Subject: Driverless forklifts for the national supply depots

Hello,

We buy for the state's supply depots, which store bottled water, paper goods and medical stock on pallets. We are preparing a tender for a laser-guided, driverless counterbalanced forklift, 150 a year. Bids will be checked by measured acceptance tests, and our own fitters will look after the trucks.

Each truck carries 2,300 kg at a load centre of 600 mm. It takes EN 13698-1 pallets (1,200 × 800 mm) from their short side, either one or two abreast. Two pallets share the load evenly and may stand up to 500 mm apart. The truck must correct its load sideways by 80 mm each way while standing. We need 4.6 m of lift, the first 1.4 m without the truck growing taller, because some halls have mezzanines. A full load should rise at 0.2 m/s, and long runs between halls should be driven at 1.5 m/s.

The gates allow 3.3 m of height. The truck may be 1.7 m wide with one pallet, 2.5 m at its widest, and 3.6 m long with its forks. The floors bear a truck of 9 t with its battery. They are level, dry concrete indoors, at 5 to 40 °C.

We already own 48 V, 575 Ah lead batteries in trays 1,040 × 530 × 585 mm, 890 kg each. They are changed from roller tables 440 mm high, give or take 10 mm. The waiting places have charging plates in the floor for 48 V and 200 A, which rise to 120 mm once a truck stands over them.

People walk in the same aisles, so the truck must meet ISO 3691-4. Our fitters must be able to change the battery, the drive wheel and the oil filter without taking out the mast or the hydraulic unit.

Regards,
Depot Equipment Purchasing

---

**Design decisions**

**1. Balancing a load one metre ahead of the wheels.** The fork faces stand 400 mm ahead of the load axle, so 2,300 kg at 600 mm acts 1,000 mm ahead of it. I put the battery and about 1.7 t of steel plates behind the axle. At an estimated 7,500 kg, with the centre of gravity 590 mm back, the truck tips at 7,500 × 590 / 1,000 = 4,400 kg, 1.9 times the rated load. The weights are 50 mm layers. The large ones, about 233 kg each, go in through the battery opening; the corner ones go in from the rear.

**2. High lift under a low gate.** A two-stage mast with free lift loses. If it filled the whole 3,300 mm and kept the same rail overlaps, its stage would travel 2,275 mm and its carriage 2,075 mm, or 4,350 mm in all. Three stages give 2 × 1,800 + 1,600 = 5,200 mm from a mast 2,825 mm high. A central cylinder lifts the carriage first, so the truck stays at its lowered height for 1,600 mm.

**3. No tilt.** The floors are level, so two stays set the mast upright once and no tilt cylinders are needed. The mast stands on trunnions. Load and lifted parts tip it with an estimated 38 kNm, and the stays act 1.81 m from the trunnions: 38 / 1.81 = 21 kN, or 10.5 kN each. A beam between the side plates takes this.

**4. One pallet or two.** Four forks each have their own cylinder.
- Closed, they are 560 mm over all with 220 mm between the pairs, which fits one pallet's openings with 20 mm to spare outside.
- Spread, the outer forks reach 2,040 mm over both.

Hanging all four on one pin loses. The inner forks' eyes are 310 mm long so that a cylinder cannot cock them. Two such eyes a side take 620 mm when closed, and the outer ones would reach past 1.1 m from the middle when spread. The fixed pin would have to be as long, over 2.2 m, against a width limit of 1.7 m with one pallet.

So only the inner forks hang on a pin. The outer ones ride on two 50 mm square arms each, sliding in greased laminate liners. At full spread 510 mm of arm stays in the liner. One fork's 5.64 kN acts 715 mm ahead of arms 580 mm apart, which is 7.0 kN on each. At 350 mm overhang that bends an arm with 117 MPa, and the vertical load adds 47. That is about half the yield of S355. The arms' fatigue life is not shown and must be worked out before release.

**5. Shifting a loaded handler.** Four hooks slide on bronze angles set in milled seats of a 40 mm carriage plate. Rated load presses the bronze with an estimated 106 kN; at a friction of 0.12 that asks 13 kN. The 63/36 mm cylinder is rated 33 kN over ±100 mm.

**6. Two lifts on one valve.** The free lift must move first, so it has to need the lower pressure.
- Free lift: 2 × (2,300 + 1,070) + 95 = 6,835 kg, or 67 kN on a 90 mm rod: 105 bar.
- Main lift: 2 × (2,300 + 1,520) + 470 = 8,110 kg, or 80 kN on two 60 mm rods: 141 bar.

The moving masses are estimates. The pressures set the order, with relief at 170 bar. The pump's 48 L/min over the 90 mm rod gives 126 mm/s, doubled by the chains to 250 mm/s. Each main chain carries 19 kN of its 98 kN strength. Only the glands seal, so the barrels can be plain drawn tube.

**7. One wheel drives, steers and brakes.** Driven load wheels would grip better under load. But they need two motors, two gearboxes and two brakes, and the truck would still need a third wheel at the rear. So a single 400 mm wheel sits there and does all three jobs.
- Traction: 22 Nm × 30 × 0.92 = 607 Nm, or 3.0 kN at the rim. Rolling 9.8 t at 2% asks 1.9 kN.
- Brake: 80 Nm × 30 = 2,400 Nm, or 12 kN at the rim.
- Steering: 4.8 Nm × 276.5 × 0.75 = 995 Nm rated and 1,660 Nm peak. Turning at a standstill asks an estimated 820 to 1,100 Nm, so it may draw on the peak.
- Load wheels: each carries about 4.1 t on a tyre rated 4.45 t at 6 km/h. The controller therefore holds the truck to 1.6 m/s, or 5.8 km/h; 1.7 m/s would be 6.1 km/h. With load and handler shifted 100 mm, one of them carries 3,115 × 100 / 1,240 = 250 kg more, or about 4.4 t.

**8. The depots' battery and plates.** The battery slides in from the left on polyethylene rails 455 mm above the floor. Rails at 445 mm would leave a 5 mm step up on to a table at 450 mm; these leave none until load and wear have lowered the truck 5 mm on its tyres. Ramps that start at 429 mm and flared guides catch a battery that arrives low or askew. A light beam stops the truck if the battery creeps out. The charging contacts under the belly are 106 mm above the floor, within reach of the risen plates, and stay dead until their own contactor closes. Traction and pump share 500 A, so the truck drives slowly while it lifts a full load.

**9. Seeing people.** Two safety scanners look from the rear corners, one from under the mast, two from the deck box and two down from the post. Stop buttons and scanners feed a two-channel safety controller; a stop button cuts the current to contactor, brake and valves.

**10. Hoses that travel 5.2 m.** Hoses and one lead run over sheaves beside the chains. The main sheaves have a 100 mm bend radius because they carry a DN12 hose, which needs 90 mm inside. The free-lift sheaves carry only DN10 and the lead, so 70 and 75 mm do. The traction motor's cables hang in a slack loop over the steering axis.

**Making, at 150 a year**
- Chassis, mast plates, carriage and handler: cut from plate and welded in jigs; the handler's guides and end plates are screwed. This volume does not carry press tools.
- Mast rails: bought as rolled profiles and cut to length.
- Wheel hubs: sand cast iron with drafted dishes, then turned. At 300 load hubs and 150 drive hubs a year, each kind carries its own pattern.
- Cylinder ends, glands, pistons, stay pins and sheaves: turned. Barrels: sawn tube. Rods and fork pin: sawn and chromed.
- Steering pinion: hobbed. Manifold: sawn and machined from four sides.
- Covers: cut, bent or rolled sheet.
- Bought: motors, wheel gearbox, slewing ring, forks, mast rollers, chains, small cylinders, valves, sensors and inverters.

**Assembly**
1. Weld and paint the chassis; fit weights, battery floor and load wheels.
2. Raise the drive unit from below; add the steering motor and the wheel hatch.
3. Fit tank, pump, manifold and electrical panel.
4. Weld and nest the mast stages, add carriage, handler and cylinders, and crane the mast into its bearers.
5. Fit deck, post and stays, then forks, hoses and leads.
6. Slide in the battery, close the covers, bleed and calibrate.

**Service**
- The drive wheel, steered across, leaves through the rear hatch: 400 mm of wheel through an opening 580 mm wide that reaches 510 mm above the floor.
- The filter's 200 mm bowl has 245 mm above its cap.
- The battery leaves sideways on to the roller table.

**Check against the brief**

| Target | Verdict |
|---|---|
| 150 a year | met by the processes above |
| 2,300 kg at 600 mm | met on the level by calculation; stability at full lift to be tested |
| One pallet, or two up to 500 mm apart | met: one as in 4; two at 500 mm are open from 350 to 577 and 723 to 950 mm from the middle, and the 80 mm forks enter at 450 and 850 mm |
| 80 mm sideways | travel met, 100 mm; the carriage's fatigue margin missed |
| Lift 4.6 m, free lift 1.4 m | met, 5.2 m and 1.6 m |
| Lift at 0.2 m/s | met, 0.25 m/s |
| Drive at 1.5 m/s | met with the drive wheel leading, 1.6 m/s; missed forks first, 0.8 m/s |
| Height 3.3 m | met, 2.98 m |
| Width 1.7 and 2.5 m | met, 1.60 m with the sideshift at its end, and 2.21 m |
| Length 3.6 m | met, 3.25 m |
| Mass 9 t | estimated 7.5 t, to be weighed |
| Level, dry floors, 5 to 40 °C | clearance of 30 mm suits them; temperature to be tested |
| Depot batteries and charging plates | met: 530 mm tray between lips 532 mm apart, 585 mm high under power leads 614 mm above the rails; contacts at 106 mm, plates rise to 120 mm |
| Roller tables at 430 to 450 mm | to be tested at both ends: 1 mm over the ramps' toes and a 25 mm climb at 430 mm, a 5 mm step down on to the table at 450 mm, which load and wear on the tyres take up |
| ISO 3691-4 | missed with the forks down, when the front scanner cannot see under the handler; the rest to be tested |
| Access for fitters | met |

**Trade-offs and open faults**
- Forks first, load and braking both unload the only braked wheel, hence 0.8 m/s.
- The front scanner sees under the handler only with the forks raised 200 mm; with them down the truck creeps.
- The load tyres have almost no reserve: up to 4.4 t of 4.45 t, and 5.8 km/h at full speed against the 6 km/h of their rating.
- Laden sideshifting leaves the carriage almost no fatigue margin, an estimated 158 MPa against 159. This needs a test.
- A 4.5 kN side load on an inner fork brings its hanger to an estimated 332 MPa, close to its yield. The forks position pallets; they do not clamp them. But a jammed fork can take its cylinder's full 9.9 kN, which at the same point means 730 MPa, far past yield.

**Next steps**

Steps 1 to 3 answer needs that this design misses, and the model that follows does not have them; all six hold up its release.
1. Make the carriage's 40 mm plate thicker. How much must be worked out and tested; liners and hooks change with it, and the load tyres carry its weight.
2. Make the inner forks' hangers stronger. Their plate sizes must be worked out for the 9.9 kN of a jammed fork. Work out the fatigue life of the outer forks' arms as well.
3. Give the handler a safety scanner that looks out over the lowered forks. Its place and its lead over the mast must be worked out.
4. Weigh the load wheels with the load shifted. If one carries more than 4.45 t, both need tyres of a higher rating.
5. Try the battery change with tables at 430 and 450 mm. From 430 mm the battery climbs 25 mm. Work out at what tyre wear the rails must be packed up, as beyond 5 mm of sinking they lie below a table at 450 mm.
6. Ask the buyer whether the truck can turn before long runs, so that its drive wheel leads.

design.py (build123d, millimetres) builds the pieces and their assembly, and ends with product, the parts list, where each made piece names the folder of its shop programs. Its other words: bodies: what moves as one, the first standing still; joins: how the copies of a body hold; joints: a tree, each at 0 in the pose drawn; stops: copies that meet at the end of a range; couples: gears, screws, belts and cables; rolls: how it runs on the floor; cables: drawn only; order: each copy with the way it comes from, and how far; show: about six seconds of the product at work; along: threaded on before the wire is fixed; carries: the load of its use; yearly: how many are made in a year; spec: the ratings, loads, sizes and flows of such a product; drives: what moves each axis; tools: tool points with their payload; unit: two parts of one bought reducer or screw. Part 1 of 7:

FILE: design.py
"""Counterbalanced laser-guided forklift with a three-stage mast and a four-fork pallet handler.

x runs across to the battery side (the left), y rearward from the load axle, z up from the floor.
Plates are drawn flat, in the two truck coordinates of the plane that they stand in.
"""

import math
from contextlib import contextmanager

from build123d import *


# ---------------------------------------------------------------- Sizes

UP, DOWN, LEFT, RIGHT, AFT, FORE = (0, 0, 1), (0, 0, -1), (1, 0, 0), (-1, 0, 0), (0, 1, 0), (0, -1, 0)
SIDES = (1, -1)
CLEAR = {3: 3.4, 4: 4.5, 5: 5.5, 6: 6.6, 8: 9, 10: 11, 12: 13.5, 16: 17.5, 20: 22}  # ISO 273 medium
PITCH = {3: 0.5, 4: 0.7, 5: 0.8, 6: 1, 8: 1.25, 10: 1.5, 12: 1.75, 16: 2, 20: 2.5, 24: 3}
FINE = 1.5  # pitch of hydraulic ports and panel threads
PLATE, COVER_T, PRESS, WELD_PLAY = 20, 3, 0.03, 0.4


def grid(us, vs):
    return [(u, v) for u in us for v in vs]


def pair(size, middle=0):
    return (middle + size, middle - size)


def ring(radius, count, start=0, centre=(0, 0)):
    turns = [math.radians(start + 360 * k / count) for k in range(count)]
    return [(centre[0] + radius * math.cos(a), centre[1] + radius * math.sin(a)) for a in turns]


def around(centres, pattern):
    return [(u + du, v + dv) for u, v in centres for du, dv in pattern]


# Body
HALF_WIDTH, WALL_T = 715, 15
INSIDE = HALF_WIDTH - WALL_T
DECK_Z, DECK_T = 1835, 10
WALL_TOP = DECK_Z - DECK_T
REAR_Y, CORNER_R, SKIRT_T = 1600, 100, 10
REAR_INSIDE = REAR_Y - SKIRT_T
GROUND_CLEARANCE, SKIRT_Z, SKIRT_TOP, SKIRT_START, STEP_Y = 30, 150, 570, 1450, 355
NOSE_Y, NOSE_TOP, NOSE_R, FENDER_T = -180, 345, 175, 5
FRONT_TOP_Y = 165
LEAN = math.atan2(FRONT_TOP_Y, WALL_TOP - NOSE_TOP)
DECK_FRONT, BROW_R, BROW_Z = 225, 35, DECK_Z - COVER_T  # the front trims roll over the brow and end flush with the deck
BROW = ((BROW_Z - NOSE_TOP) * math.tan(LEAN), BROW_Z)
CHEEK_X, RECESS_Y = 520, 400
BAY_FRONT, BAY_REAR, BAY_FLOOR, BAY_TOP, SHELF_T = 510, 1120, 425, 1210, 10
FRONT_WALL_Y, REAR_WALL_Y = BAY_FRONT - WALL_T, BAY_REAR + WALL_T
SHELF_Z = BAY_TOP + SHELF_T
BELLY_Z = 140
BELLY_TOP, SILL_TOP = BELLY_Z + PLATE, GROUND_CLEARANCE + PLATE
SKID_H, SKID_X, SKID_LENGTHS = 60, 675, (380, 240)
FRONT_TRIM_SCREWS = (150, 700, 1200)  # along the leaning edge
TRIM_Z, TRIM_TOP, TRIM_FOOT_Y, TRIM_TOP_Y, LAP, SEAM = 550, 1830, 1205, 1350, 40, 3
TRIM_END_X, FRAME_HALF, DOOR_TOP = 585, 615, 1556


def trim_y(z):
    """The slanted front edge of the black corner trims."""
    return TRIM_FOOT_Y + (TRIM_TOP_Y - TRIM_FOOT_Y) * (z - TRIM_Z) / (TRIM_TOP - TRIM_Z)


TRIM_SCREW_Z, TRIM_SCREW_X = (640, 1190, 1750), 600
TRIM_SIDE_SCREWS = [(trim_y(z) + LAP / 2, z) for z in TRIM_SCREW_Z]
FAN_AT, FAN_D = (1435, 770), 90
DOOR_LATCHES, DOOR_SCREWS = grid([490], (950, 1430)), grid([22], (640, 1500))
SPEAKER_AT, SOCKET_AT = (-210, 780), (-210, 660)
CONTROL_SCREWS = grid(pair(540), (1590, 1800))
BUTTON_D, BUTTON_HOLE = 22, 22.5  # IEC 60947-5-1 panel hole
REAR_STOPS, GREEN_BUTTON, BLUE_BUTTON, KEY_SWITCH = grid(pair(365), [1655]), (150, 1650), (205, 1730), (-165, 1650)
WHITE_BUTTONS = [(210, 1650), (145, 1730), (-175, 1730), (350, 1720)]
DISPLAY_AT, DISPLAY_SIZE, DISPLAY_SCREWS = (0, 1735), (180, 50), grid(pair(102), [0])
COVER_FRONT, COVER_Z, SIDE_COVER_T = 483, 350, 2
COVER_SCREWS = grid((528, 1102), (420, 1230, 1795))
HATCH, HATCH_SCREWS = (680, 1020, 170, COVER_Z - SEAM), grid((695, 1005), (200, 315))
ISOLATOR_AT, ISOLATOR_SIZE, ISOLATOR_D, ISOLATOR_SCREWS = (810, 1120), (110, 120), 80, grid(pair(45), pair(50))
FRONT_STOP_X, FRONT_STOP_AT, STOP_BOX, STOP_BOX_WALL, STOP_BOX_SCREWS = 660, 1425, 68, 12, grid([0], pair(24))
WORK_LAMP_AT, WORK_LAMP_SCREWS = (215, 1700), grid([30], pair(40))
DECK_SCREWS = grid(pair(682), (BAY_FRONT - WALL_T / 2, BAY_REAR + WALL_T / 2)) + grid(pair(CHEEK_X + PLATE / 2), [260]) + [(0, BAY_REAR + WALL_T / 2)]
DECK_PLUGS, PLUG_D, SMALL_DECK_PLUGS = grid(pair(590), [1490]), 63, grid(pair(590), [1340])
DOOR_HOOKS, COVER_HOOKS, COVER_HOOK_T, COVER_HOOK_H, COVER_HOOK_NOSE = grid((22, 540), [1440]), grid((528, 1102), [1700]), 6, 20, 8
WHEEL_HATCH_HALF, WHEEL_HATCH_TOP, WHEEL_HATCH_SCREWS, WHEEL_WAY = 325, 510, (200, 330, 460), 290
STAY_BEAM, STAY_BEAM_Z = (140, 30), 1780

# Counterweights and battery
WEIGHT_T, WEIGHT_LAYERS = 50, 5
WEIGHT_FRONT, WEIGHT_REAR, WEIGHT_HALF = 620, 1060, 690
WEIGHT_BOLTS, CORNER_WEIGHT_BOLTS = grid(pair(400), (790, 970)), [(400, 1510), (620, 1220)]
WEIGHT_TOP = BELLY_TOP + WEIGHT_LAYERS * WEIGHT_T
CHARGER_AT, CHARGER_SCREWS, DUCT_AT = (-595, 920), grid(pair(80), pair(150)), (-640, 900)
BATTERY_SIZE, BATTERY_END_X, BATTERY_Y, RAIL_T = (1040, 530, 585), 545, 810, 30
BATTERY_X, BATTERY_Z = BATTERY_END_X - BATTERY_SIZE[0] / 2, BAY_FLOOR + RAIL_T
BATTERY_RAIL_SCREWS, RAIL_SCREW_IN = (-450, 0, 450), 35
RETAINER_SCREWS, RETAINER_HALF, HANDLE_HALF, HANDLE_D, HANDLE_BEND = grid([55], pair(35)), 60, 140, 12, 20
HANDLE_PATH = [(80, -RETAINER_HALF), (80, -HANDLE_HALF), (150, -HANDLE_HALF), (150, HANDLE_HALF), (80, HANDLE_HALF), (80, RETAINER_HALF)]
BATTERY_SENSOR_AT, PLUG_AT, PLUG_SCREWS = (600, 740), (600, 790), grid([0], pair(25))
CELL_PITCH, CONNECTOR_X = (204, 103), 60  # 5 PzS 575 cells of 198 x 101, five by five less one, as in a DIN 43531 B tray
BATTERY_POSTS, LEDGE, MAIN_FUSE_AT = grid([2 * CELL_PITCH[0] - CONNECTOR_X], pair(CELL_PITCH[1])), 30, (610, 620)
RAIL_W, LEAD_IN, RAMP_LAND, RAMP_TOE, RAMP_SCREWS, FLARE = 70, WEIGHT_HALF - BATTERY_END_X, 40, 4, grid([20], pair(18)), 20

# Wheels and drive unit: the drive unit is behind the skirt
LOAD_WHEEL_D, LOAD_WHEEL_W, LOAD_HUB_D, LOAD_WHEEL_X = 330, 150, 260, 620
AXLE_Z, AXLE_D, AXLE_HEAD_D = LOAD_WHEEL_D / 2, 60, 75
AXLE_SHORT = 3  # the axle ends inside the cheek, so that its washer clamps the bearings in any welded wheel box
TAPER_OD, TAPER_W, SEAL_W, SEAL_D = 95, 23, 10, 70  # bearing 32012
CUP_PRESS, LIP_SQUEEZE = 0.06, 1
TYRE_PRESS = 0.08
STEER_Y, DRIVE_WHEEL_D, DRIVE_WHEEL_W, DRIVE_HUB_D = 1340, 400, 150, 300
DRIVE_Z, GUARD_R, WHEEL_PILOT, WHEEL_WEB = DRIVE_WHEEL_D / 2, 260, 70, 24
WHEEL_BOLTS = ring(57, 6)
GEARBOX_TOP, SPUR_CENTRES, SPUR_RATIO, BEVEL_RATIO = 445, 115, 5, 6
TURNTABLE_D, TURNTABLE_TOP, MOTOR_PILOT = 360, GEARBOX_TOP + PLATE, 110
MOTOR_BOLTS, GEARBOX_BOLTS, OUTER_RING_BOLTS, INNER_RING_BOLTS = ring(82.5, 4, 45), ring(134, 6)[1:], ring(167, 8, 22.5), ring(133, 8, 22.5)
MOTOR_D, MOTOR_H, MOTOR_SHAFT, BRAKE_H = 210, 380, 30, 60
BRAKE_BOLTS, ENCODER_BOLTS = ring(72.5, 3, 90), ring(36, 2)
RING_PILOT, RING_DOWELS, DOWEL_D, DOWEL_LENGTH = 244, ring(167, 2, 90), 8, 24
DOWEL_HOLE, DOWEL_SLOT, DOWEL_DEPTH, DOWEL_LEAD_IN = DOWEL_D + 0.03, (DOWEL_D + 2, DOWEL_D + 0.05), DOWEL_LENGTH / 2 + 2, 0.5
MODULE, RING_TEETH, PINION_TEETH, GEAR_W, BACKLASH = 4, 94, 17, 45, 0.3
STEER_CENTRES = MODULE * (RING_TEETH + PINION_TEETH) / 2
DRIVE_PLATE_Z, DRIVE_PLATE_T, DRIVE_PLATE_HALF = 520, 30, 320
DRIVE_PLATE_TOP = DRIVE_PLATE_Z + DRIVE_PLATE_T
REDUCER_PILOT, REDUCER_BOLTS, REDUCER_H, REDUCER_RATIO, STEER_SHAFT, KEY_W = 80, grid(pair(48), pair(48)), 130, 50, 25, 8
STEER_MOTOR_H, CROSS_PIN_D = 240, 4
ENCODER_SHAFT, ENCODER_GEAR_W, ENCODER_HUB_D, ENCODER_HUB_H, KEY_LENGTH, KEYWAY_TO = 12, 25, 36, 16, 36, STEER_SHAFT / 2 + 3.3
SCANNER_AT, FRONT_SCANNER_AT, SCANNER_H, SCANNER_SCREWS, SENSOR_WAY = (650, 1535), (0, -55), 60, grid(pair(30), [0]), 14
HEIGHT_SENSOR_AT, SENSOR_SCREWS = (130, -150), grid([0], pair(15))

# Mast
MAST_TOP, RAIL_DEPTH, FLANGE_W, LIP_W, TRACK, ROOT_R = 2825, 160, 90, 35, 123.8, 3  # rolled mast profiles for 123 rollers
INNER_Y, MIDDLE_Y, OUTER_Y, MAST_REAR = -100, 0, 100, 365  # front faces of the stages
INNER_X, MIDDLE_X, OUTER_X = 215, 275, 335  # inner faces of the webs
OUTER_FOOT, MIDDLE_FOOT, INNER_FOOT, EAR, EAR_ROLLER = 55, 60, 210, 135, 70  # an ear and its roller stand so far beyond the end of a rail
OUTER_RAIL, STAGE_RAIL, LET_DOWN = 2505, 2480, 270
OUTER_TOP, MIDDLE_TOP = OUTER_FOOT + OUTER_RAIL, MIDDLE_FOOT + EAR + STAGE_RAIL
ROLLER_D, ROLLER_W, ROLLER_STUB, ROLLER_STUB_H = 123, 39, 60, 15
OUTER_ROLLER, MIDDLE_TOP_ROLLER = (MIDDLE_Y + RAIL_DEPTH / 2, OUTER_TOP + EAR_ROLLER), (INNER_Y + RAIL_DEPTH / 2, MAST_TOP - EAR + EAR_ROLLER)
MIDDLE_FOOT_ROLLER, INNER_ROLLER = (OUTER_Y + RAIL_DEPTH / 2, MIDDLE_FOOT + EAR - EAR_ROLLER), (MIDDLE_Y + RAIL_DEPTH / 2, INNER_FOOT + EAR - EAR_ROLLER)
CARRIAGE_ROLLERS = grid([INNER_Y + RAIL_DEPTH / 2], (420, 1020))
TIE_H, OUTER_TIES, CLAMP_TIE, MIDDLE_TIES, INNER_TIES, TOP_TIE_H = 120, (330, 2150), 1800, (200, 1400), (760, 1150), 295
PACKER_W, PACKER_T, SIDE_PLATE_STEP, TRUNNION_PLATE_TOP = 50, 10, (1900, 2050), 560
INNER_TIE_Y = INNER_Y + RAIL_DEPTH + PACKER_T  # 10 clear of the chains and hoses on either side
TRUNNION_AT, TRUNNION_D, BEARER_X, BEARER_T, CAP_H, CAP_SCREW = (310, 250), 60, 375, 40, 50, 50
HEAD_PLATE_Z, HEAD_PLATE_SCREWS = (2170, 2705), (2210, 2340, 2470, 2580)
CROSSHEAD_T, GUSSET_H, FOOT_T = 40, 170, 40
STAY_X, STAY_TOP, STAY_LENGTH, STAY_ANGLE, STAY_D, STAY_WALL = 290, (465, 2620), 1040, 44, 50, 5
STAY_FOOT = (STAY_TOP[0] + STAY_LENGTH * math.cos(math.radians(STAY_ANGLE)), STAY_TOP[1] - STAY_LENGTH * math.sin(math.radians(STAY_ANGLE)))
EYE_W, EYE_BORE, STAY_END, STAY_PLUG_H, LUG_T = 30, 30, 82, 20, 25
LUG_X = STAY_X - EYE_W / 2 - LUG_T
FINGER_X, FINGER_SCREWS, FINGER_TOP = 308, (2645, 2685), 2975

# Lift cylinders (bore, outside, rod, collar, port), sheaves and chains
MAIN_CYLINDER, FREE_CYLINDER = (70, 80, 60, 110, 16), (104, 120, 90, 148, 22)
MAIN_STROKE, FREE_STROKE, MAIN_AT, FREE_Y = 1800, 800, (235, 320), INNER_Y + RAIL_DEPTH / 2
BASE_H, BASE_SPIGOT, PORT_Z, PORT_FLAT, PORT_FLAT_W, BASE_PILOT, BASE_PILOT_H = 60, 10, 42, 3, 29, 25, 15
PISTON_H, PISTON_SOCKET, GLAND_SPIGOT, GLAND_H, COLLAR_SOCKET, STOP_TUBE = 50, 12, 40, 30, 15, 330
MAIN_Z, FREE_Z = OUTER_FOOT + FOOT_T, INNER_FOOT + FOOT_T
MAIN_BARREL = BASE_SPIGOT + PISTON_H + PISTON_SOCKET + MAIN_STROKE
FREE_BARREL = BASE_SPIGOT + PISTON_H + PISTON_SOCKET + STOP_TUBE + FREE_STROKE
ROD_START = BASE_H + BASE_SPIGOT + PISTON_H
MAIN_ROD, FREE_ROD = MAST_TOP - CROSSHEAD_T - MAIN_Z - ROD_START, 1240
CLAMP_SCREW, BARREL_LUG_SCREW, BARREL_LUG_T = 60, 28, 30
BLOCK_SIZE, BLOCK_BORE_Z, BLOCK_SCREWS, SHAFT_D, SHAFT_PLAY, STACK_HALF = (110, 90, 162), 120, grid(pair(35), pair(33)), 40, 0.02, 141
SHEAVE_W, SHEAVE_BEARING_D, SHEAVE_BEARING_W, SHEAVE_BOSS_D, SLEEVE_D, END_WASHER_T = 36, 68, 38, 78, 48, 10
CHAIN_D, CHAIN_W, CHAIN_X = 18, 27.5, 74  # leaf chain BL644, 98 kN: 5 times its load
HOSE_D, WIDE_HOSE_D, HOSE_X = 16, 20, (105, 127)  # SAE 100R18, DN10 and DN12, 210 bar, which bend to R51 and R90 inside
BUS_D = 10  # the handler's lead, made for cable chains: it bends to 7.5 diameters
MAIN_R, FREE_R = 100, 70  # to the middle of chains and hoses on the sheaves; only the main ones carry the DN12 hose
MAIN_BUS_R, FREE_BUS_R = MAIN_R - (WIDE_HOSE_D - BUS_D) / 2, 7.5 * BUS_D
MAIN_STRAND = INNER_TIE_Y + PLATE + 20  # between the inner and the middle ties; the fixed strands run behind the outer ties
CHAIN_GUARD_Z, CHAIN_GUARD_SCREWS, FREE_PORT_TURN = (5, 210), grid(pair(20), (35, 148)), -45
SLEEVE_X, SHAFT_HALF = CHAIN_X + SHEAVE_BEARING_W / 2, STACK_HALF - 0.5
MAIN_SHEAVE = (MAIN_STRAND + MAIN_R, MAST_TOP - CROSSHEAD_T - BLOCK_BORE_Z)
FREE_SHEAVE = (FREE_Y, FREE_Z + ROD_START + FREE_ROD + PLATE + BLOCK_BORE_Z)
ANCHOR_H, ANCHOR_HEAD, ANCHOR_NUT_H, LOCK_NUT_H, CARRIAGE_ANCHOR_Z = 130, 45, 14.8, 8, 460
TAKE_UP = 50  # at each end of a chain: 3.3% of a main chain and 5% of a free-lift chain, which are renewed at 3%
ANCHOR_LIFT = LOCK_NUT_H + TAKE_UP

# Over-travel stops, met only when the forks have landed and the chains go slack
OVER_TRAVEL, ROLLER_PLATE_Z = 15, (CARRIAGE_ROLLERS[0][1] - 80, CARRIAGE_ROLLERS[1][1] + 70)
CARRIAGE_STOP, CARRIAGE_STOP_SCREWS, STAGE_STOP = (25, 100, 100), (25, 75), (25, 60, 60)
CARRIAGE_STOP_Z = ROLLER_PLATE_Z[1] + 2 * FREE_STROKE + OVER_TRAVEL
STAGE_STOP_AT = (INNER_ROLLER[0] + 18, INNER_ROLLER[1] + ROLLER_D / 2 + MAIN_STROKE + OVER_TRAVEL)

# Carriage: ISO 2328 class III, 508 high over its liners
CARRIAGE_Y, CARRIAGE_T, CARRIAGE_HALF, CARRIAGE_Z, CARRIAGE_H = -189.5, 40, 505, 270, 508
ROLLER_PLATE_X, ROLLER_PLATE_STEP, ROLLER_PLATE_R, CARRIAGE_TIE_Y = 155, -152, 25, -130
CARRIAGE_TIE_Z, CARRIAGE_TIE_H = 670, 400
ROLLER_PLATE_MIDDLE, FIXTURE_HOLES = ROLLER_PLATE_X + PLATE / 2, grid((-400, 0, 400), pair(180, CARRIAGE_Z + CARRIAGE_H / 2))
TARGET_X, TARGET_Y, TARGET_T, TARGET_SCREWS = (85, 178), (-188, -30), 5, grid([ROLLER_PLATE_MIDDLE], (-160, -60))
HOOK_X, HOOK_W, HOOK_DEPTH, HOOK_H, HOOK_SCREW, LOCK_WASHER_T, NIPPLE_Y = 340, 100, 80, 45, 25, 3.4, 40
LINER_W, LINER_H, LINER_T, LINER_SEAT, LINER_RELIEF, LINER_WEAR, LINER_SCREWS = 50, 35, 5, 7, 10, 2, pair(100)
SEAT_Z = {s: CARRIAGE_Z + CARRIAGE_H / 2 + s * (CARRIAGE_H / 2 - LINER_T - LINER_SEAT) for s in SIDES}  # of the upper and the lower liners
HOOK_THROAT, HOOK_LIP, SLIDE_PLAY = LINER_W + 1, 35, 0.2
HOOK_Z = (CARRIAGE_Z + CARRIAGE_H + SLIDE_PLAY, CARRIAGE_Z - 0.5)  # the lower hooks are set with a feeler gauge
SIDESHIFT, SHIFT_AT, SHIFT_BARREL, SHIFT_REACH, SHIFT_LUG_T = 100, (-195, 870), 330, 450, 30
LINER_LENGTH = HOOK_W + 2 * SIDESHIFT

# Handler and forks
FORK_Y, FORK_W, FORK_T, FORK_LENGTH, FORK_Z, SHANK_TOP, HEEL_R = -400, 80, 50, 1200, 10, 1260, 25
# Closed, the forks are 560 over all and 220 between the pairs: an EN 13698-1 pallet is open from 145 to 600
OUTER_FORK_X, INNER_FORK_X, OUTER_RANGE, INNER_RANGE = 900, 450, (-660, 80), (-300, 0)
FORK_BOLTS = (235, 345, 725, 815, 905)
INNER_FORK_BOLTS = (*FORK_BOLTS, 955)  # the top one, between the webs of the eye, takes a side load on the blade; all four forks are drilled alike
CARRIER_Y, CARRIER_T, CARRIER_Z = FORK_Y + FORK_T, 15, (85, 972)
CARRIER_BACK = CARRIER_Y + CARRIER_T
CAP_Y, CAP_T, CAP_W = -330, 15, 60
SLOT, ARM, ARM_LENGTH, SPACER_H = 60, 50, 900, 30
NECK_H, NECK_R, NECK_LAND = 25, 1.5, 3
SLOT_Y = CAP_Y + CAP_T + SLOT / 2
NECK_END, NECK_BEVEL = CARRIER_BACK - SLOT_Y, (NECK_H - NECK_LAND) / 2
FRAME_Y = CAP_Y + CAP_T + SLOT
FRAME_BACK, HANDLER_HALF, FRAME_Z = FRAME_Y + PLATE, 630, (130, 940)
ARM_Z = {1: (190, 770), -1: (280, 860)}
SPACER_Z, SPACER_SCREWS = (145, 235, 325, 725, 815, 905), (-570, -190, 190, 570)
OUTER_CYLINDER_Z, INNER_CYLINDER_Z, TRANSDUCER_Z = {1: 495, -1: 575}, {1: 660, -1: 400}, {1: 1065, -1: 1105}
HOSE_LANES, SENSOR_LANE, BANJO_H, HOSE_WAY = (SLOT_Y, SLOT_Y + 17), SLOT_Y - 17, 40, 24
END_SPINE, END_SPINE_Z = 30, (290, 775)
PIN_AT, PIN_D, BUSH_D, BUSH_LENGTH = (-290, 985), 40, 46, 50
PIN_PLAY = 0.1  # ground off the fork pin, which is 40 e7 over its chrome
EYE_D, EYE_LENGTH, EYE_OUTSET, EYE_WEB_X, EYE_WEB_T = 64, 310, 20, 26, 20  # the bushes of an inner fork span 310, so that its cylinder cannot cock it
TRANSDUCER_Y, TRANSDUCER_WAY, FLAG_T = -300, 26, 10
CROSS_PLATE_Y, CROSS_PLATE_HALF, CROSS_PLATE_Z = -343, 670, (975, 1250)
UPRIGHT_TOP, UPRIGHT_X = CROSS_PLATE_Z[1] - COVER_T, (-HANDLER_HALF - PLATE / 2, 0, HANDLER_HALF + PLATE / 2)
CROSS_PLATE_SCREWS, TOP_STRIP_SCREW_Y, TOP_STRIP_ROW = (1175, 1220), -290, grid((-110, -40, 40, 110), [-315])
CENTRE_HALF, CENTRE_FLANGE, CENTRE_Z, CENTRE_SCREWS, CENTRE_SENSORS = 80, 28, (150, 970), grid(pair(98), (235, 815)), (-35, 30)
CENTRE_SENSOR_SCREWS = grid(pair(15), [175])
SHOE_BACK, SHOE_TOP, SHOE_SLOT = CARRIER_BACK + 32, CARRIER_Z[0] + 55, (CAP_Y - 0.1, CAP_Y + CAP_T + 0.5)
SHOE_FLOOR, SHOE_LIP = SPACER_Z[0] - CAP_W / 2 - 0.5, SPACER_Z[0] - SPACER_H / 2 - 2
SHOE_SCREWS, CORNER_SENSOR_AT, BRACKET_SCREW, GUIDE_SCREW, GUIDE_T, GUIDE_TAIL = grid(pair(22), [100]), (95, -318), 22, 18, 8, 235
CABLE_TAB, SENSOR_TAB, SENSOR_TAB_AT = (5, 30, 130), (5, 45, 70), (47, -358)
VALVE_BANK_AT, VALVE_BANK_SCREWS, RED_LAMP_AT = (605, 1010), grid([0], (-45, 170)), (-255, 1150)

# Deck box and post
BOX_HALF, BOX_Y, BOX_TOP, BOX_END_T = 580, (435, 600), 2178, 5
BOX_MIDDLE_Y = 520
BOX_SCREWS, HOOD_SCREWS, BOX_WAY = grid((-450, 0, 450), [555]), grid((-420, -140, 140, 420), [586]), (-300, 545)
HOOD_PROFILE = [(570, BOX_TOP - COVER_T), (735, BOX_TOP - COVER_T), (778, 2130), (778, 1915), (745, 1870), (590, DECK_Z + COVER_T + 1)]
HOOD_FOOT_X, HOOD_FOOT_Y = 420, (710, 738)
HOOD_HALF, HOOD_STRIP_T, HORN_AT, HOOD_LOCKS = 571, 6, (400, 2050), grid(pair(300), [2095])
SIDE_SCANNER_Z = {1: 1925, -1: 2095}
TOWER_AT, TOWER_D, TOWER_LEVELS = (535, 480), 68, (0, 77, 205, 259, 313, 367, 375)
COMPUTER_AT, RADIO_AT, BOX_PLATE_T = (-100, 2010), (180, 2010), 8
BOX_PLATE_Y = BOX_Y[0] + COVER_T + BOX_PLATE_T
POST_Y, POST_W, POST_WALL, POST_FOOT_T, POST_TOP, POST_CAP_T = 1510, 60, 4, 12, 2735, 6
POST_SCREWS, POST_WAY, GROMMET_HOLE, DRAW_IN_Z, NAV_SCREWS = grid(pair(18), pair(18)), 28, 22, 2712, grid(pair(40), pair(40))
BASE_HALF, BASE_FRONT, BASE_TOP, BASE_FLOOR_T = 90, 1350, 2215, 10
BASE_SCREWS, POST_BOX_Z, POST_BOX_SCREWS = grid(pair(60), (1390, 1500)), 2130, grid(pair(65), pair(60))
HOLDER_AT, HOLDER_SCREWS, BASE_SIDE_SCREWS = (1420, 2105), grid([0], pair(30)), [(1460, 2165), *grid(pair(14, 1430), [2040])]
ARM_BAR_Y, ARM_BAR_Z, ARM_BAR_T, POST_SCANNER_X, SPOT_X, SPOT_WAY_X = POST_Y + POST_W / 2, 2675, 8, 230, 290, 130
ARM_BAR_W, SCANNER_TILT, TILT_REACH, TILT_SEAT, TILT_SCREW = 40, 35, 10, 45, 20

# Hydraulic unit and electrical panel: behind the covers
TANK_AT, TANK_SIZE, TANK_FOOT = (-270, 660), (720, 240, 280), 40  # low enough to lift the filter's element out under the deck
TANK_SCREWS, FILTER_X, FILTER_SCREWS, BREATHER_X = grid(pair(TANK_SIZE[0] / 2 + 25), pair(80)), -270, grid(pair(45), [0]), -150
SUCTION_AT, SUCTION_PIPE, DRAIN_AT, SIGHT_GLASS_AT = (-20, 70), (40, 34, 45), (-320, 46), (-320, 225)
CLEAN_OUT_X, CLEAN_OUT_D, CLEAN_OUT_COVER, CLEAN_OUT_SCREWS, GASKET_T, GASKET_GAP = 100, 150, (200, 6), ring(88, 6), 2, 1.7
PUMP_AT, PUMP_AXIS_H, PUMP_MOUNT_H, PUMP_FEET = (250, 955), 135, 25, grid(pair(130), pair(125))
MANIFOLD_AT, MANIFOLD_SIZE, MANIFOLD_SCREWS, VALVE_X = (-420, 1030), (220, 100, 90), grid(pair(100), pair(38)), (-75, -25, 25, 75)
GALLERY_Z, WORK_PORT_Z, PORT_DEPTH, PORT_THREAD, FITTING_H, SPOT_FACE = 22, 66, 12, 14.5, 28, 1
MAST_WAY, PANEL_WAY = (0, 1700), (-560, 1730)
PANEL_T, PANEL_HALF, PANEL_Z = 12, 620, (1020, 1630)
PANEL_Y, PANEL_SCREWS = REAR_WALL_Y + PANEL_T, grid(pair(200), (1045, 1320))
INVERTER, STEER_INVERTER, CONVERTER, SAFETY_UNIT = (280, 200, 95), (200, 150, 70), (180, 120, 60), (200, 110, 100)
CONTACTOR, FUSE, COMPUTER, RADIO = (110, 80, 90), (130, 44, 40), (260, 180, 70), (140, 100, 40)
INVERTERS_AT, STEER_INVERTER_AT = grid((-400, 0), [1180]), (400, 1180)
FUSE_AT, CONTACTOR_AT, CONVERTER_AT, SAFETY_AT = (-520, 1540), (-400, 1420), (-190, 1500), (40, 1500)
CHARGE_CONTACTOR_AT, BRANCH_FUSES_AT = (-550, 1420), grid([-370], (1590, 1530))
BOARD_SIZE, BOARD_T, BOARDS_AT, BOARD_SPACER = (160, 100), 1.6, grid((290, 500), [1500]), 10
BOARD_OUTPUTS, BOARD_SUPPLY, BOARD_SWITCHED, BOARD_BUS = grid([16 * k - 56 for k in range(8)], [35]), (-56, -35), (0, -35), (56, -35)
BOARD_SCREWS = grid((*pair(BOARD_SIZE[0] / 2 - 5), 0), pair(BOARD_SIZE[1] / 2 - 5))


def feet(size):
    """The four mounting holes of a boxed electrical unit."""
    return grid(pair(size[0] / 2 - 8), pair(size[1] / 2 - 10))


# ---------------------------------------------------------------- Features that many pieces share

CUT = Mode.SUBTRACT


def outline(*corners, mode=Mode.ADD):
    """A closed outline in the open sketch; a third number rounds that corner."""
    face = Face(Wire.make_polygon([c[:2] for c in corners]))
    face = face if face.normal_at().Z > 0 else -face
    for u, v, radius in (c for c in corners if len(c) == 3 and c[2]):
        face = face.fillet_2d(radius, [face.vertices().sort_by_distance((u, v, 0))[0]])
    add(face, mode=mode)


def mirrored(*corners):
    """The corners of a symmetric outline, from those of one half."""
    return [*corners, *((-c[0], *c[1:]) for c in reversed(corners))]


def panel(u0, u1, v0, v1, radius=0, mode=Mode.ADD):
    outline((u0, v0, radius), (u1, v0, radius), (u1, v1, radius), (u0, v1, radius), mode=mode)


def window(u0, u1, v0, v1, radius=0):
    panel(u0, u1, v0, v1, radius, CUT)


def holes(points, d):
    with Locations(*points):
        Circle(d / 2, mode=CUT)


def strip(points, thickness, radius):
    """The corners of a bent sheet's section: one face runs through points, the metal lies to its left."""
    ways = [(Vector(b) - Vector(a)).normalized() for a, b in zip(points, points[1:])]
    near, far = [], []
    for point, before, after in zip(points, [ways[0], *ways], [*ways, ways[-1]]):
        inward = Vector(0, 0, 1).cross(before + after) * (thickness / (1 + before.dot(after)))
        turn = before.cross(after).Z
        radii = (0, 0) if abs(turn) < 1e-9 else (radius + thickness, radius) if turn > 0 else (radius, radius + thickness)
        near.append((*point, radii[0]))
        far.append((point[0] + inward.X, point[1] + inward.Y, radii[1]))
    return near + far[::-1]


def block(x0, x1, y0, y1, z0, z1, radius=0, mode=Mode.ADD):
    """A box, its upright edges rounded."""
    with BuildSketch(Plane.XY.offset(z0)) as section:
        panel(x0, x1, y0, y1, radius)
    extrude(section.sketch, z1 - z0, mode=mode)


def boss(points, way, d, length, mode=Mode.ADD):
    """Cylinders that start at points and run along way."""
    add([Solid.make_cylinder(d / 2, length, Plane(p, z_dir=way)) for p in points], mode=mode)


def turned(*corners, mode=Mode.ADD):
    """A profile of (radius, z) corners revolved about z."""
    with BuildSketch(Plane.XZ) as profile:
        outline(*corners)
    revolve(profile.sketch, Axis.Z, mode=mode)


def sleeve(bore, d, z0, z1, edge=0, mode=Mode.ADD):
    """A ring about z, its edges chamfered."""
    a, b = bore / 2, d / 2
    inner = [(a + edge, z1), (a, z1 - edge), (a, z0 + edge), (a + edge, z0)] if bore else [(0, z1), (0, z0)]
    corners = [(b - edge, z0), (b, z0 + edge), (b, z1 - edge), (b - edge, z1), *inner]
    turned(*dict.fromkeys(corners), mode=mode)


def sunk(points, way, *corners):
    """Holes of one (radius, depth) profile, sunk along way."""
    with BuildPart() as tool:
        turned((0, 0), *corners, (0, corners[-1][1]) if corners[-1][0] else corners[-1])
    add([Plane(p, z_dir=way) * tool.part for p in points], mode=CUT)


def drill(points, way, d, depth):
    """Blind holes that end in the drill's point."""
    sunk(points, way, (d / 2, 0), (d / 2, depth), (0, depth + 0.3 * d))


def tap(points, way, m, depth, pitch=None):
    """Blind tapped holes, drilled three pitches deeper than the thread."""
    pitch = pitch or PITCH[m]
    core = math.ceil(round((m - pitch) * 10, 3)) / 10
    sunk(points, way, (m / 2, 0), (m / 2, depth), (core / 2, depth), (core / 2, depth + 3 * pitch), (0, depth + 3 * pitch + 0.3 * core))


def countersink(points, way, m, through, below=0):
    """Clearance holes for ISO 10642 heads, which lie flush or so far below the face."""
    head, hole = 1.12 * m + 0.05 + below, CLEAR[m] / 2
    sunk(points, way, (head, 0), (hole, head - hole), (hole, through))


def teeth(count, thinner):
    """The outline of a 20 degree involute gear, a tooth on +x."""
    pitch_r, angle = MODULE * count / 2, math.radians(20)
    base, root, tip = pitch_r * math.cos(angle), pitch_r - 1.25 * MODULE, pitch_r + MODULE
    involute = lambda r: math.tan(a := math.acos(min(base / r, 1))) - a
    half = lambda r: (math.pi * MODULE / 2 - thinner) / (2 * pitch_r) + involute(pitch_r) - involute(r)
    at = lambda r, a: Vector(r * math.cos(a), r * math.sin(a))
    start, step, edges = max(base, root), 2 * math.pi / count, []
    for middle in (k * step for k in range(count)):
        for way in (-1, 1):
            edges.append(Edge.make_three_point_arc(*(at(r, middle + way * half(r)) for r in (start, (start + tip) / 2, tip))))
            if start > root:
                edges.append(Edge.make_line(at(root, middle + way * half(root)), at(start, middle + way * half(root))))
        edges.append(Edge.make_three_point_arc(*(at(tip, middle + k * half(tip)) for k in (-1, 0, 1))))
        edges.append(Edge.make_three_point_arc(*(at(root, middle + a) for a in (half(root), step / 2, step - half(root)))))
    face = Face(Wire(edges))
    if start > root:
        face = face.fillet_2d(MODULE / 2, [v for v in face.vertices() if abs(Vector(v).length - root) < 0.01])
    add(face if face.normal_at().Z > 0 else -face)


def bar(width, height, length):
    """A sawn flat or square bar along z."""
    with BuildPart() as part:
        with BuildSketch():
            Rectangle(width, height)
        extrude(amount=length)
    return part.part


def tube(d, bore, length):
    """A sawn round tube along z."""
    with BuildPart() as part:
        with BuildSketch():
            Circle(d / 2)
            Circle(bore / 2, mode=CUT)
        extrude(amount=length)
    return part.part


def at_x(x, points):
    return [(x, y, z) for y, z in points]


def at_y(y, points):
    return [(x, y, z) for x, z in points]


def at_z(z, points):
    return [(x, y, z) for x, y in points]


# ---------------------------------------------------------------- Chassis


def front_edge(thickness):
    """The trim screws in the leaning front edge of a side plate or cheek."""
    points = [(s * math.sin(LEAN), NOSE_TOP + s * math.cos(LEAN), thickness / 2) for s in FRONT_TRIM_SCREWS]
    tap(points, (math.cos(LEAN), -math.sin(LEAN), 0), 6, 14)


def hook_slots(points):
    """A cover hangs in these by its hooks while its screws are out."""
    for u, z in points:
        window(u - 8, u + 8, z - 0.5, z + COVER_HOOK_H + COVER_HOOK_NOSE + 2, 3)


FRONT_CORNERS = [(DECK_FRONT, WALL_TOP), (DECK_FRONT, BROW_Z), (*BROW, BROW_R), (0, NOSE_TOP), (NOSE_Y, NOSE_TOP, NOSE_R)]


def side_outline():
    outline((NOSE_Y, GROUND_CLEARANCE), (STEP_Y, GROUND_CLEARANCE), (STEP_Y, SKIRT_Z, 10), (SKIRT_START, SKIRT_Z), (SKIRT_START, SKIRT_TOP),
            (trim_y(SKIRT_TOP) + LAP, SKIRT_TOP, 20), (trim_y(WALL_TOP) + LAP, WALL_TOP), *FRONT_CORNERS)
    holes([(0, AXLE_Z)], AXLE_D + 0.3)
    holes(TRIM_SIDE_SCREWS, 6)


def make_left_side_plate():
    with BuildPart() as part:
        with BuildSketch():
            side_outline()
            window(BAY_FRONT, BAY_REAR, BAY_FLOOR, BAY_TOP, 10)
        extrude(amount=WALL_T)
        front_edge(WALL_T)
    return part.part


def make_right_side_plate():
    """The isolator stays on a tongue in the lower service opening when the cover comes off."""
    front, rear, sill, head = BAY_FRONT + LAP, BAY_REAR - LAP, BAY_FLOOR + 25, BAY_TOP - 15
    (y0, y1), tip = pair(-ISOLATOR_SIZE[0] / 2 - 20, ISOLATOR_AT[0]), ISOLATOR_AT[1] - ISOLATOR_SIZE[1] / 2 - 20
    with BuildPart() as part:
        with BuildSketch():
            side_outline()
            outline(*((y, z, 30) for y, z in ((front, sill), (rear, sill), (rear, head), (y1, head), (y1, tip), (y0, tip), (y0, head), (front, head))), mode=CUT)
            window(front, rear, SHELF_Z + 30, WALL_TOP - 55, 30)
            holes([ISOLATOR_AT], ISOLATOR_D + 2)
            holes(around([ISOLATOR_AT], ISOLATOR_SCREWS), 5)
            window(HATCH[0] + 35, HATCH[1] - 35, HATCH[2] + 12, HATCH[3] - 12, 10)
            holes(COVER_SCREWS + HATCH_SCREWS, 6)
            hook_slots(COVER_HOOKS)
        extrude(amount=WALL_T)
        front_edge(WALL_T)
    return part.part


def make_cheek():
    with BuildPart() as part:
        with BuildSketch():
            outline((NOSE_Y, GROUND_CLEARANCE), (FRONT_WALL_Y, GROUND_CLEARANCE), (FRONT_WALL_Y, WALL_TOP), *FRONT_CORNERS)
            holes([(0, AXLE_Z)], AXLE_D + 0.3)
            holes(around([WORK_LAMP_AT], WORK_LAMP_SCREWS), 6)
            holes([(RECESS_Y + 30, MAST_WAY[1])], 40)  # stop button lead
        extrude(amount=PLATE)
        front_edge(PLATE)
        tap([(y, WALL_TOP, PLATE / 2) for x, y in DECK_SCREWS if y < RECESS_Y and x > 0], (0, -1, 0), 8, 18)
    return part.part


def make_fender():
    with BuildPart() as part:
        with BuildSketch():
            outline(*strip([(LAP, NOSE_TOP), (NOSE_Y, NOSE_TOP), (NOSE_Y, GROUND_CLEARANCE)], FENDER_T, NOSE_R - FENDER_T))
        extrude(amount=INSIDE - CHEEK_X - PLATE)
    return part.part


def make_front_bulkhead():
    with BuildPart() as part:
        with BuildSketch():
            outline(*mirrored((CHEEK_X + PLATE, GROUND_CLEARANCE), (CHEEK_X + PLATE, BELLY_TOP), (INSIDE, BELLY_TOP), (INSIDE, WALL_TOP)))
            window(*pair(-260, MAST_WAY[0]), *pair(-60, MAST_WAY[1]), 40)  # hoses and cables to the mast
            holes(around([BATTERY_SENSOR_AT], SENSOR_SCREWS), 4)
        extrude(amount=WALL_T)
        tap([(x, WALL_TOP, WALL_T / 2) for x, y in DECK_SCREWS if RECESS_Y < y < BAY_FRONT], (0, -1, 0), 8, 18)
    return part.part


def make_rear_bulkhead():
    with BuildPart() as part:
        with BuildSketch():
            outline(*mirrored((0.1, GEARBOX_TOP + 15), (170, GEARBOX_TOP + 15, 30), (170, BELLY_TOP), (INSIDE, BELLY_TOP), (INSIDE, WALL_TOP))[1:-1])
            window(*pair(-100, PANEL_WAY[0]), *pair(-50, PANEL_WAY[1]), 30)
            window(-200, 200, *pair(-50, PANEL_WAY[1]), 30)
            holes(PANEL_SCREWS, 8)
        extrude(amount=WALL_T)
        tap([(x, WALL_TOP, WALL_T / 2) for x, y in DECK_SCREWS if y > BAY_REAR], (0, -1, 0), 8, 18)
    return part.part


def make_belly_plate():
    scanners = grid(pair(SCANNER_AT[0]), [SCANNER_AT[1]])
    with BuildPart() as part:
        with BuildSketch():
            outline(*mirrored((CHEEK_X + PLATE, BAY_FRONT), (CHEEK_X + PLATE, STEP_Y), (INSIDE, STEP_Y), (INSIDE, REAR_INSIDE, CORNER_R - SKIRT_T)))
            holes([(0, STEER_Y)], 2 * GUARD_R + 4)
            window(-WHEEL_WAY, WHEEL_WAY, STEER_Y, REAR_Y)
            holes(WEIGHT_BOLTS, 12)
            holes([(s * x, y) for s in SIDES for x, y in CORNER_WEIGHT_BOLTS], 16)
            holes(around([CHARGER_AT], CHARGER_SCREWS), 8)
            holes([DUCT_AT], 70)
            holes(around(scanners, SCANNER_SCREWS), CLEAR[5])
            holes(scanners, SENSOR_WAY)
        extrude(amount=PLATE)
    return part.part


def make_sill():
    with BuildPart() as part:
        with BuildSketch():
            outline(*mirrored((165, NOSE_Y, 20), (165, 60, 30), (CHEEK_X, 60), (CHEEK_X, FRONT_WALL_Y)))
            for s in SIDES:  # the mast bearers are set in these
                window(s * (BEARER_X - WELD_PLAY / 2), s * (BEARER_X + BEARER_T + WELD_PLAY / 2), TRUNNION_AT[0] - CAP_SCREW - 25, BAY_FRONT)
        extrude(amount=PLATE)
        countersink(at_z(0, around([FRONT_SCANNER_AT], SCANNER_SCREWS)), UP, 5, PLATE)
        countersink(at_z(0, around([HEIGHT_SENSOR_AT], SENSOR_SCREWS)), UP, 4, PLATE)
    return part.part


def make_shelf():
    with BuildPart() as part:
        with BuildSketch():
            panel(-INSIDE, INSIDE, BAY_FRONT, BAY_REAR)
            window(-INSIDE + 20, -INSIDE + 110, 850, BAY_REAR - 30, 25)  # battery leads
            holes(around([TANK_AT], TANK_SCREWS) + around([MANIFOLD_AT], MANIFOLD_SCREWS), 8)
            holes(around([PUMP_AT], PUMP_FEET), 10)
            holes(around([PLUG_AT], PLUG_SCREWS), CLEAR[6])
            holes(around([MAIN_FUSE_AT], feet(FUSE)), 5)
        extrude(amount=SHELF_T)
    return part.part


def make_ledge():
    return bar(LEDGE, LEDGE, 2 * WEIGHT_HALF - 80)


def make_front_skid():
    return bar(PLATE, SKID_H, SKID_LENGTHS[0])


def make_rear_skid():
    return bar(PLATE, SKID_H, SKID_LENGTHS[1])


def make_rear_skirt():
    with BuildPart() as part:
        with BuildSketch():
            outline(*strip(mirrored((HALF_WIDTH, SKIRT_START), (HALF_WIDTH, REAR_Y)), SKIRT_T, CORNER_R - SKIRT_T))
        extrude(amount=SKIRT_TOP - SKIRT_Z)
        block(-WHEEL_HATCH_HALF, WHEEL_HATCH_HALF, REAR_INSIDE, REAR_Y, 0, WHEEL_HATCH_TOP - SKIRT_Z, mode=CUT)
    return part.part


WHEEL_HATCH_HOLES = grid(pair(DRIVE_PLATE_HALF - PLATE / 2), WHEEL_HATCH_SCREWS)


def make_wheel_hatch():
    """Comes off with the guard. Steered across, the drive wheel shows its screws here and leaves to the rear."""
    with BuildPart() as part:
        with BuildSketch():
            panel(*pair(1 - WHEEL_HATCH_HALF), SKIRT_Z, WHEEL_HATCH_TOP - 1)
        extrude(amount=SKIRT_T)
        countersink(at_z(0, WHEEL_HATCH_HOLES), UP, 8, SKIRT_T)
    return part.part


def make_guard_wing():
    with BuildPart() as part:
        with BuildSketch():
            outline((90, 2), (WHEEL_WAY - 3, 2, 10), (WHEEL_WAY - 3, REAR_INSIDE - STEER_Y), (90, REAR_INSIDE - STEER_Y))
            holes([(0, 0)], 2 * (GUARD_R - SKIRT_T))
        extrude(amount=SKIRT_T)
    return part.part


def make_wheel_guard():
    with BuildPart() as part:
        with BuildSketch():
            with Locations((0, 0)):
                Circle(GUARD_R)
                Circle(GUARD_R - SKIRT_T, mode=CUT)
            window(-2 * GUARD_R, 2 * GUARD_R, -2 * GUARD_R, 0)
        extrude(amount=SKIRT_Z - GROUND_CLEARANCE)
    return part.part


def make_scanner_guard():
    drop, back, radius, t = 100, 85, 62, 6
    with BuildPart() as part:
        with BuildSketch(Plane.XZ):
            outline(*strip([(-back, 0), (-back, -drop), (radius + 1, -drop)], t, 8))
        extrude(amount=radius, both=True)
        with BuildSketch():
            panel(-back, 0, -radius, radius)
            Circle(radius)
        extrude(amount=-drop, mode=Mode.INTERSECT)
    return part.part

def make_rear_frame():
    with BuildPart() as part:
        with BuildSketch():
            panel(-FRAME_HALF, FRAME_HALF, SKIRT_TOP, WALL_TOP)
            window(-460, 460, DOOR_TOP + 45, WALL_TOP - 35, 20)
            for s in SIDES:
                window(s * 45, s * 455, SKIRT_TOP + 45, DOOR_TOP - 35, 20)
                holes([(s * x, z) for x, z in DOOR_LATCHES], 8)
                hook_slots([(s * x, z) for x, z in DOOR_HOOKS])
                holes([(s * x, z) for x, z in DOOR_SCREWS + grid([TRIM_SCREW_X], TRIM_SCREW_Z)], 6)
            holes(CONTROL_SCREWS, 6)
        extrude(amount=SKIRT_T)
    return part.part


def make_drive_web():
    with BuildPart() as part:
        with BuildSketch():
            panel(REAR_WALL_Y, REAR_INSIDE, BELLY_TOP, DRIVE_PLATE_Z)
        extrude(amount=PLATE)
        tap([(REAR_INSIDE, z, PLATE / 2) for z in WHEEL_HATCH_SCREWS], RIGHT, 8, 18)
    return part.part


def make_drive_plate():
    units = grid(pair(STEER_CENTRES), [0])
    with BuildPart() as part:
        with BuildSketch():
            panel(-DRIVE_PLATE_HALF, DRIVE_PLATE_HALF, REAR_WALL_Y - STEER_Y, REAR_INSIDE - STEER_Y)
            holes([(0, 0)], RING_PILOT)
            holes(INNER_RING_BOLTS, CLEAR[10])
            holes(units, REDUCER_PILOT)
            holes(around(units, REDUCER_BOLTS), 10)
        extrude(amount=DRIVE_PLATE_T)
    return part.part


def make_mast_bearer():
    front, rear, foot = -CAP_SCREW - 25, FRONT_WALL_Y - TRUNNION_AT[0], GROUND_CLEARANCE - TRUNNION_AT[1]
    with BuildPart() as part:
        with BuildSketch():
            panel(front, rear, foot, 0)
            holes([(0, 0)], TRUNNION_D)
        extrude(amount=BEARER_T)
        tap([(u, 0, BEARER_T / 2) for u in pair(CAP_SCREW)], (0, -1, 0), 16, 34)
    return part.part


def make_bearer_cap():
    with BuildPart() as part:
        with BuildSketch():
            panel(*pair(-CAP_SCREW - 25), 0, CAP_H)
            holes([(0, 0)], TRUNNION_D)
        extrude(amount=BEARER_T)
        boss([(u, 0, BEARER_T / 2) for u in pair(CAP_SCREW)], (0, 1, 0), CLEAR[16], CAP_H, CUT)
    return part.part


def make_stay_beam():
    """Carries the stays' pull, 10.6 kN each, to the side plates: under 50 MPa."""
    return bar(*STAY_BEAM, 2 * INSIDE)


def make_deck_lug():
    """The stay pin's seat is bored H8."""
    (y, z), foot = STAY_FOOT, STAY_BEAM_Z + STAY_BEAM[1]
    with BuildPart() as part:
        with BuildSketch():
            outline((REAR_WALL_Y + 5, foot), (y + 42, foot), (y + 42, z + 42, 41), (y - 42, z + 42, 41), (y - 42, DECK_Z), (REAR_WALL_Y + 5, WALL_TOP - 5))
            holes([STAY_FOOT], EYE_BORE)
        extrude(amount=LUG_T)
    return part.part


def make_counterweight():
    with BuildPart() as part:
        with BuildSketch():
            panel(-WEIGHT_HALF, WEIGHT_HALF, WEIGHT_FRONT, WEIGHT_REAR, 20)
            window(-WEIGHT_HALF - 50, DUCT_AT[0] + 45, *pair(-70, DUCT_AT[1]), 30)
            holes(WEIGHT_BOLTS, CLEAR[20])
        extrude(amount=WEIGHT_T)
    return part.part


def make_corner_weight():
    x0, y0, y1, notch = DRIVE_PLATE_HALF + 12, REAR_WALL_Y + 12, REAR_INSIDE - 12, (SCANNER_AT[0] - 70, SCANNER_AT[1] - 70)
    with BuildPart() as part:
        with BuildSketch():
            outline((x0, y0, 20), (WEIGHT_HALF, y0, 20), (WEIGHT_HALF, notch[1], 20), (*notch, 30), (notch[0], y1, 20), (x0, y1, 20))
            holes(CORNER_WEIGHT_BOLTS, CLEAR[20])
        extrude(amount=WEIGHT_T)
    return part.part


# ---------------------------------------------------------------- Battery bay

RAIL_Y = [BATTERY_Y + s * BATTERY_SIZE[1] / 2 for s in SIDES]
RETAINER_X = [BATTERY_X + s * BATTERY_SIZE[0] / 2 for s in SIDES]
RAIL_SCREWS = [(BATTERY_X + x, y - s * RAIL_SCREW_IN) for s, y in zip(SIDES, RAIL_Y) for x in BATTERY_RAIL_SCREWS]
RAMPS = [(BATTERY_END_X, y - s * RAIL_W / 2) for s, y in zip(SIDES, RAIL_Y)]
FLOOR_RETAINER_SCREWS = [(x + s * u, BATTERY_Y + v) for s, x in zip(SIDES, RETAINER_X) for u, v in RETAINER_SCREWS]


def make_battery_floor():
    with BuildPart() as part:
        with BuildSketch():
            panel(-WEIGHT_HALF, WEIGHT_HALF, BAY_FRONT + 3, BAY_REAR - 3, 10)
            holes(WEIGHT_BOLTS, CLEAR[12])
            holes([DUCT_AT], 70)
            holes(RAIL_SCREWS + around(RAMPS, RAMP_SCREWS), 8)
            holes(FLOOR_RETAINER_SCREWS, 10)
        extrude(amount=BAY_FLOOR - WEIGHT_TOP)
    return part.part


def make_battery_rail():
    """An L of polyethylene that the battery slides on; its corner is the battery's lower edge."""
    with BuildPart() as part:
        with BuildSketch():
            outline((-RAIL_W, -RAIL_T), (21, -RAIL_T), (21, 25), (1, 25), (1, 0), (-RAIL_W, 0))
        extrude(amount=BATTERY_SIZE[0] / 2, both=True)
        countersink([(-RAIL_SCREW_IN, 0, x) for x in BATTERY_RAIL_SCREWS], (0, -1, 0), 8, RAIL_T)
    return part.part


def make_battery_ramp():
    """Carries a rail on to the sill, and lifts a battery that is offered up to 25 low."""
    with BuildPart() as part:
        with BuildSketch():
            outline((0, 0), (LEAD_IN, 0), (LEAD_IN, RAMP_TOE), (RAMP_LAND, RAIL_T), (0, RAIL_T))
        extrude(amount=RAIL_W / 2, both=True)
        countersink([(x, RAIL_T, z) for x, z in RAMP_SCREWS], (0, -1, 0), 8, RAIL_T)
    return part.part


def make_battery_guide():
    """Flares the lip of a rail; y = 0 is the battery's side."""
    with BuildPart() as part:
        with BuildSketch():
            outline((1, 1), (LEAD_IN, 1 + FLARE, 6), (LEAD_IN, FLARE + 10), (1, FLARE + 10))
        extrude(amount=2 * RAIL_T)
    return part.part


def make_battery_retainer():
    t, half = 8, RETAINER_HALF
    with BuildPart() as part:
        with BuildSketch(Plane.XZ):
            outline(*strip([(0, 85), (0, 0), (100, 0)], t, 10))
        extrude(amount=half, both=True)
        boss(at_z(0, RETAINER_SCREWS), UP, CLEAR[10], t, CUT)
    return part.part


def make_retainer_handle():
    """A loop of rod that lies on the bay floor, its ends welded to the retainer's edges."""
    with BuildPart() as part:
        with BuildLine() as line:
            FilletPolyline(*HANDLE_PATH, radius=HANDLE_BEND)
        with BuildSketch(Plane(HANDLE_PATH[0], z_dir=FORE)):
            Circle(HANDLE_D / 2)
        sweep(path=line.wire())
    return part.part


def make_battery_tray():
    x, y, z = BATTERY_SIZE
    with BuildPart() as part:
        block(-x / 2, x / 2, -y / 2, y / 2, 0, z, 8)
        block(-x / 2 + 6, x / 2 - 6, -y / 2 + 6, y / 2 - 6, 6, z, mode=CUT)
        boss(at_x(-x / 2, grid(pair(110), [z - 30])), LEFT, 24, x, CUT)  # lifting holes
    return part.part


def make_battery_cells():
    x, y, top = BATTERY_SIZE[0] / 2 - 6, BATTERY_SIZE[1] / 2 - 6, BATTERY_SIZE[2] - 5
    along, abreast = CELL_PITCH
    cells = [cell for cell in grid(range(-2, 3), range(-2, 3)) if cell != (2, 0)]
    with BuildPart() as part:
        block(-x, x, -y, y, 6, top)
        boss([(i * along, k * abreast, top) for i, k in cells], UP, 40, 28)  # filler caps
        boss(at_z(top, BATTERY_POSTS), UP, 24, 24)
        for i, k in cells:
            if (i, k + 1) in cells:  # cell connectors
                side_x = CONNECTOR_X if i == 2 or k % 2 else -CONNECTOR_X
                block(*pair(-14, i * along + side_x), k * abreast - 14, (k + 1) * abreast + 14, top, top + 24, 12)
    return part.part


def make_battery_monitor():
    """The cover of the cell monitor, on the tray's end."""
    with BuildPart() as part:
        block(-120, 120, -140, 140, 0, 4, 8)
        boss(at_z(4, grid(pair(106), (-126, 0, 126)) + grid([0], pair(126))), UP, 10, 3)
    return part.part


def make_battery_plug():
    with BuildPart() as part:
        block(-80, 80, -42, 42, 0, 75, 8)
        boss(at_z(0, PLUG_SCREWS), UP, 6, 16, CUT)
    return part.part


def make_battery_sensor():
    """Looks across the bay's mouth at the rear bulkhead. A battery that is not home, or creeps out, breaks the beam and stops the truck."""
    with BuildPart() as part:
        block(-14, 14, -22, 22, 0, 22, 4)
        boss([(0, 0, 22)], UP, 14, 1)  # lens
        boss(at_z(0, SENSOR_SCREWS), UP, CLEAR[4], 22, CUT)
    return part.part


def make_charging_contacts():
    with BuildPart() as part:
        block(-92, 92, -165, 165, 0, 10, 10)
        for x in pair(38):
            block(x - 24, x + 24, -120, 120, 10, 34, 10)
        boss(at_z(0, CHARGER_SCREWS), UP, CLEAR[8], 10, CUT)
    return part.part


# ---------------------------------------------------------------- Covers


def make_deck():
    with BuildPart() as part:
        with BuildSketch():
            outline(*mirrored((CHEEK_X, RECESS_Y, 30), (CHEEK_X, DECK_FRONT + 2), (HALF_WIDTH, DECK_FRONT + 2), (HALF_WIDTH, REAR_Y, CORNER_R)))
            for s in SIDES:
                window(s * (LUG_X - 2), s * (LUG_X + LUG_T + 2), REAR_WALL_Y - 2, STAY_FOOT[0] + 45)
            holes(DECK_PLUGS, PLUG_D + 0.5)
            holes(SMALL_DECK_PLUGS, BUTTON_HOLE)
            holes(BOX_SCREWS, 6)
            holes([BOX_WAY], 56)
            holes(BASE_SCREWS, CLEAR[8])
            holes(around([(0, POST_Y)], POST_SCREWS), CLEAR[6])
            holes([(0, POST_Y)], POST_WAY)
        extrude(amount=DECK_T)
        countersink(at_z(DECK_T, DECK_SCREWS), DOWN, 8, DECK_T)
    return part.part


FRONT_SLOPE = Plane((0, 0, NOSE_TOP), x_dir=LEFT, z_dir=(0, -math.cos(LEAN), math.sin(LEAN))).location
FRONT_TRIM_HOLES = grid((CHEEK_X + PLATE / 2, HALF_WIDTH - WALL_T / 2), FRONT_TRIM_SCREWS)


def make_left_front_trim():
    slope, stop = Plane(FRONT_SLOPE), [(FRONT_STOP_X, FRONT_STOP_AT)]
    with BuildPart() as part:
        with BuildSketch(Plane.YZ.offset(CHEEK_X)):
            outline(*strip([(math.tan(LEAN), NOSE_TOP + 1), BROW, (DECK_FRONT, BROW_Z)], COVER_T, BROW_R))
        extrude(amount=HALF_WIDTH - CHEEK_X)
        for points, d in ((FRONT_TRIM_HOLES, CLEAR[6]), (around(stop, STOP_BOX_SCREWS), CLEAR[4]), (stop, 2 * SENSOR_WAY)):  # the stop box guides its lead
            boss([slope.from_local_coords((*p, -1)) for p in points], slope.z_dir, d, COVER_T + 2, CUT)
    return part.part


def make_right_front_trim():
    return mirror(make_left_front_trim(), Plane.YZ)
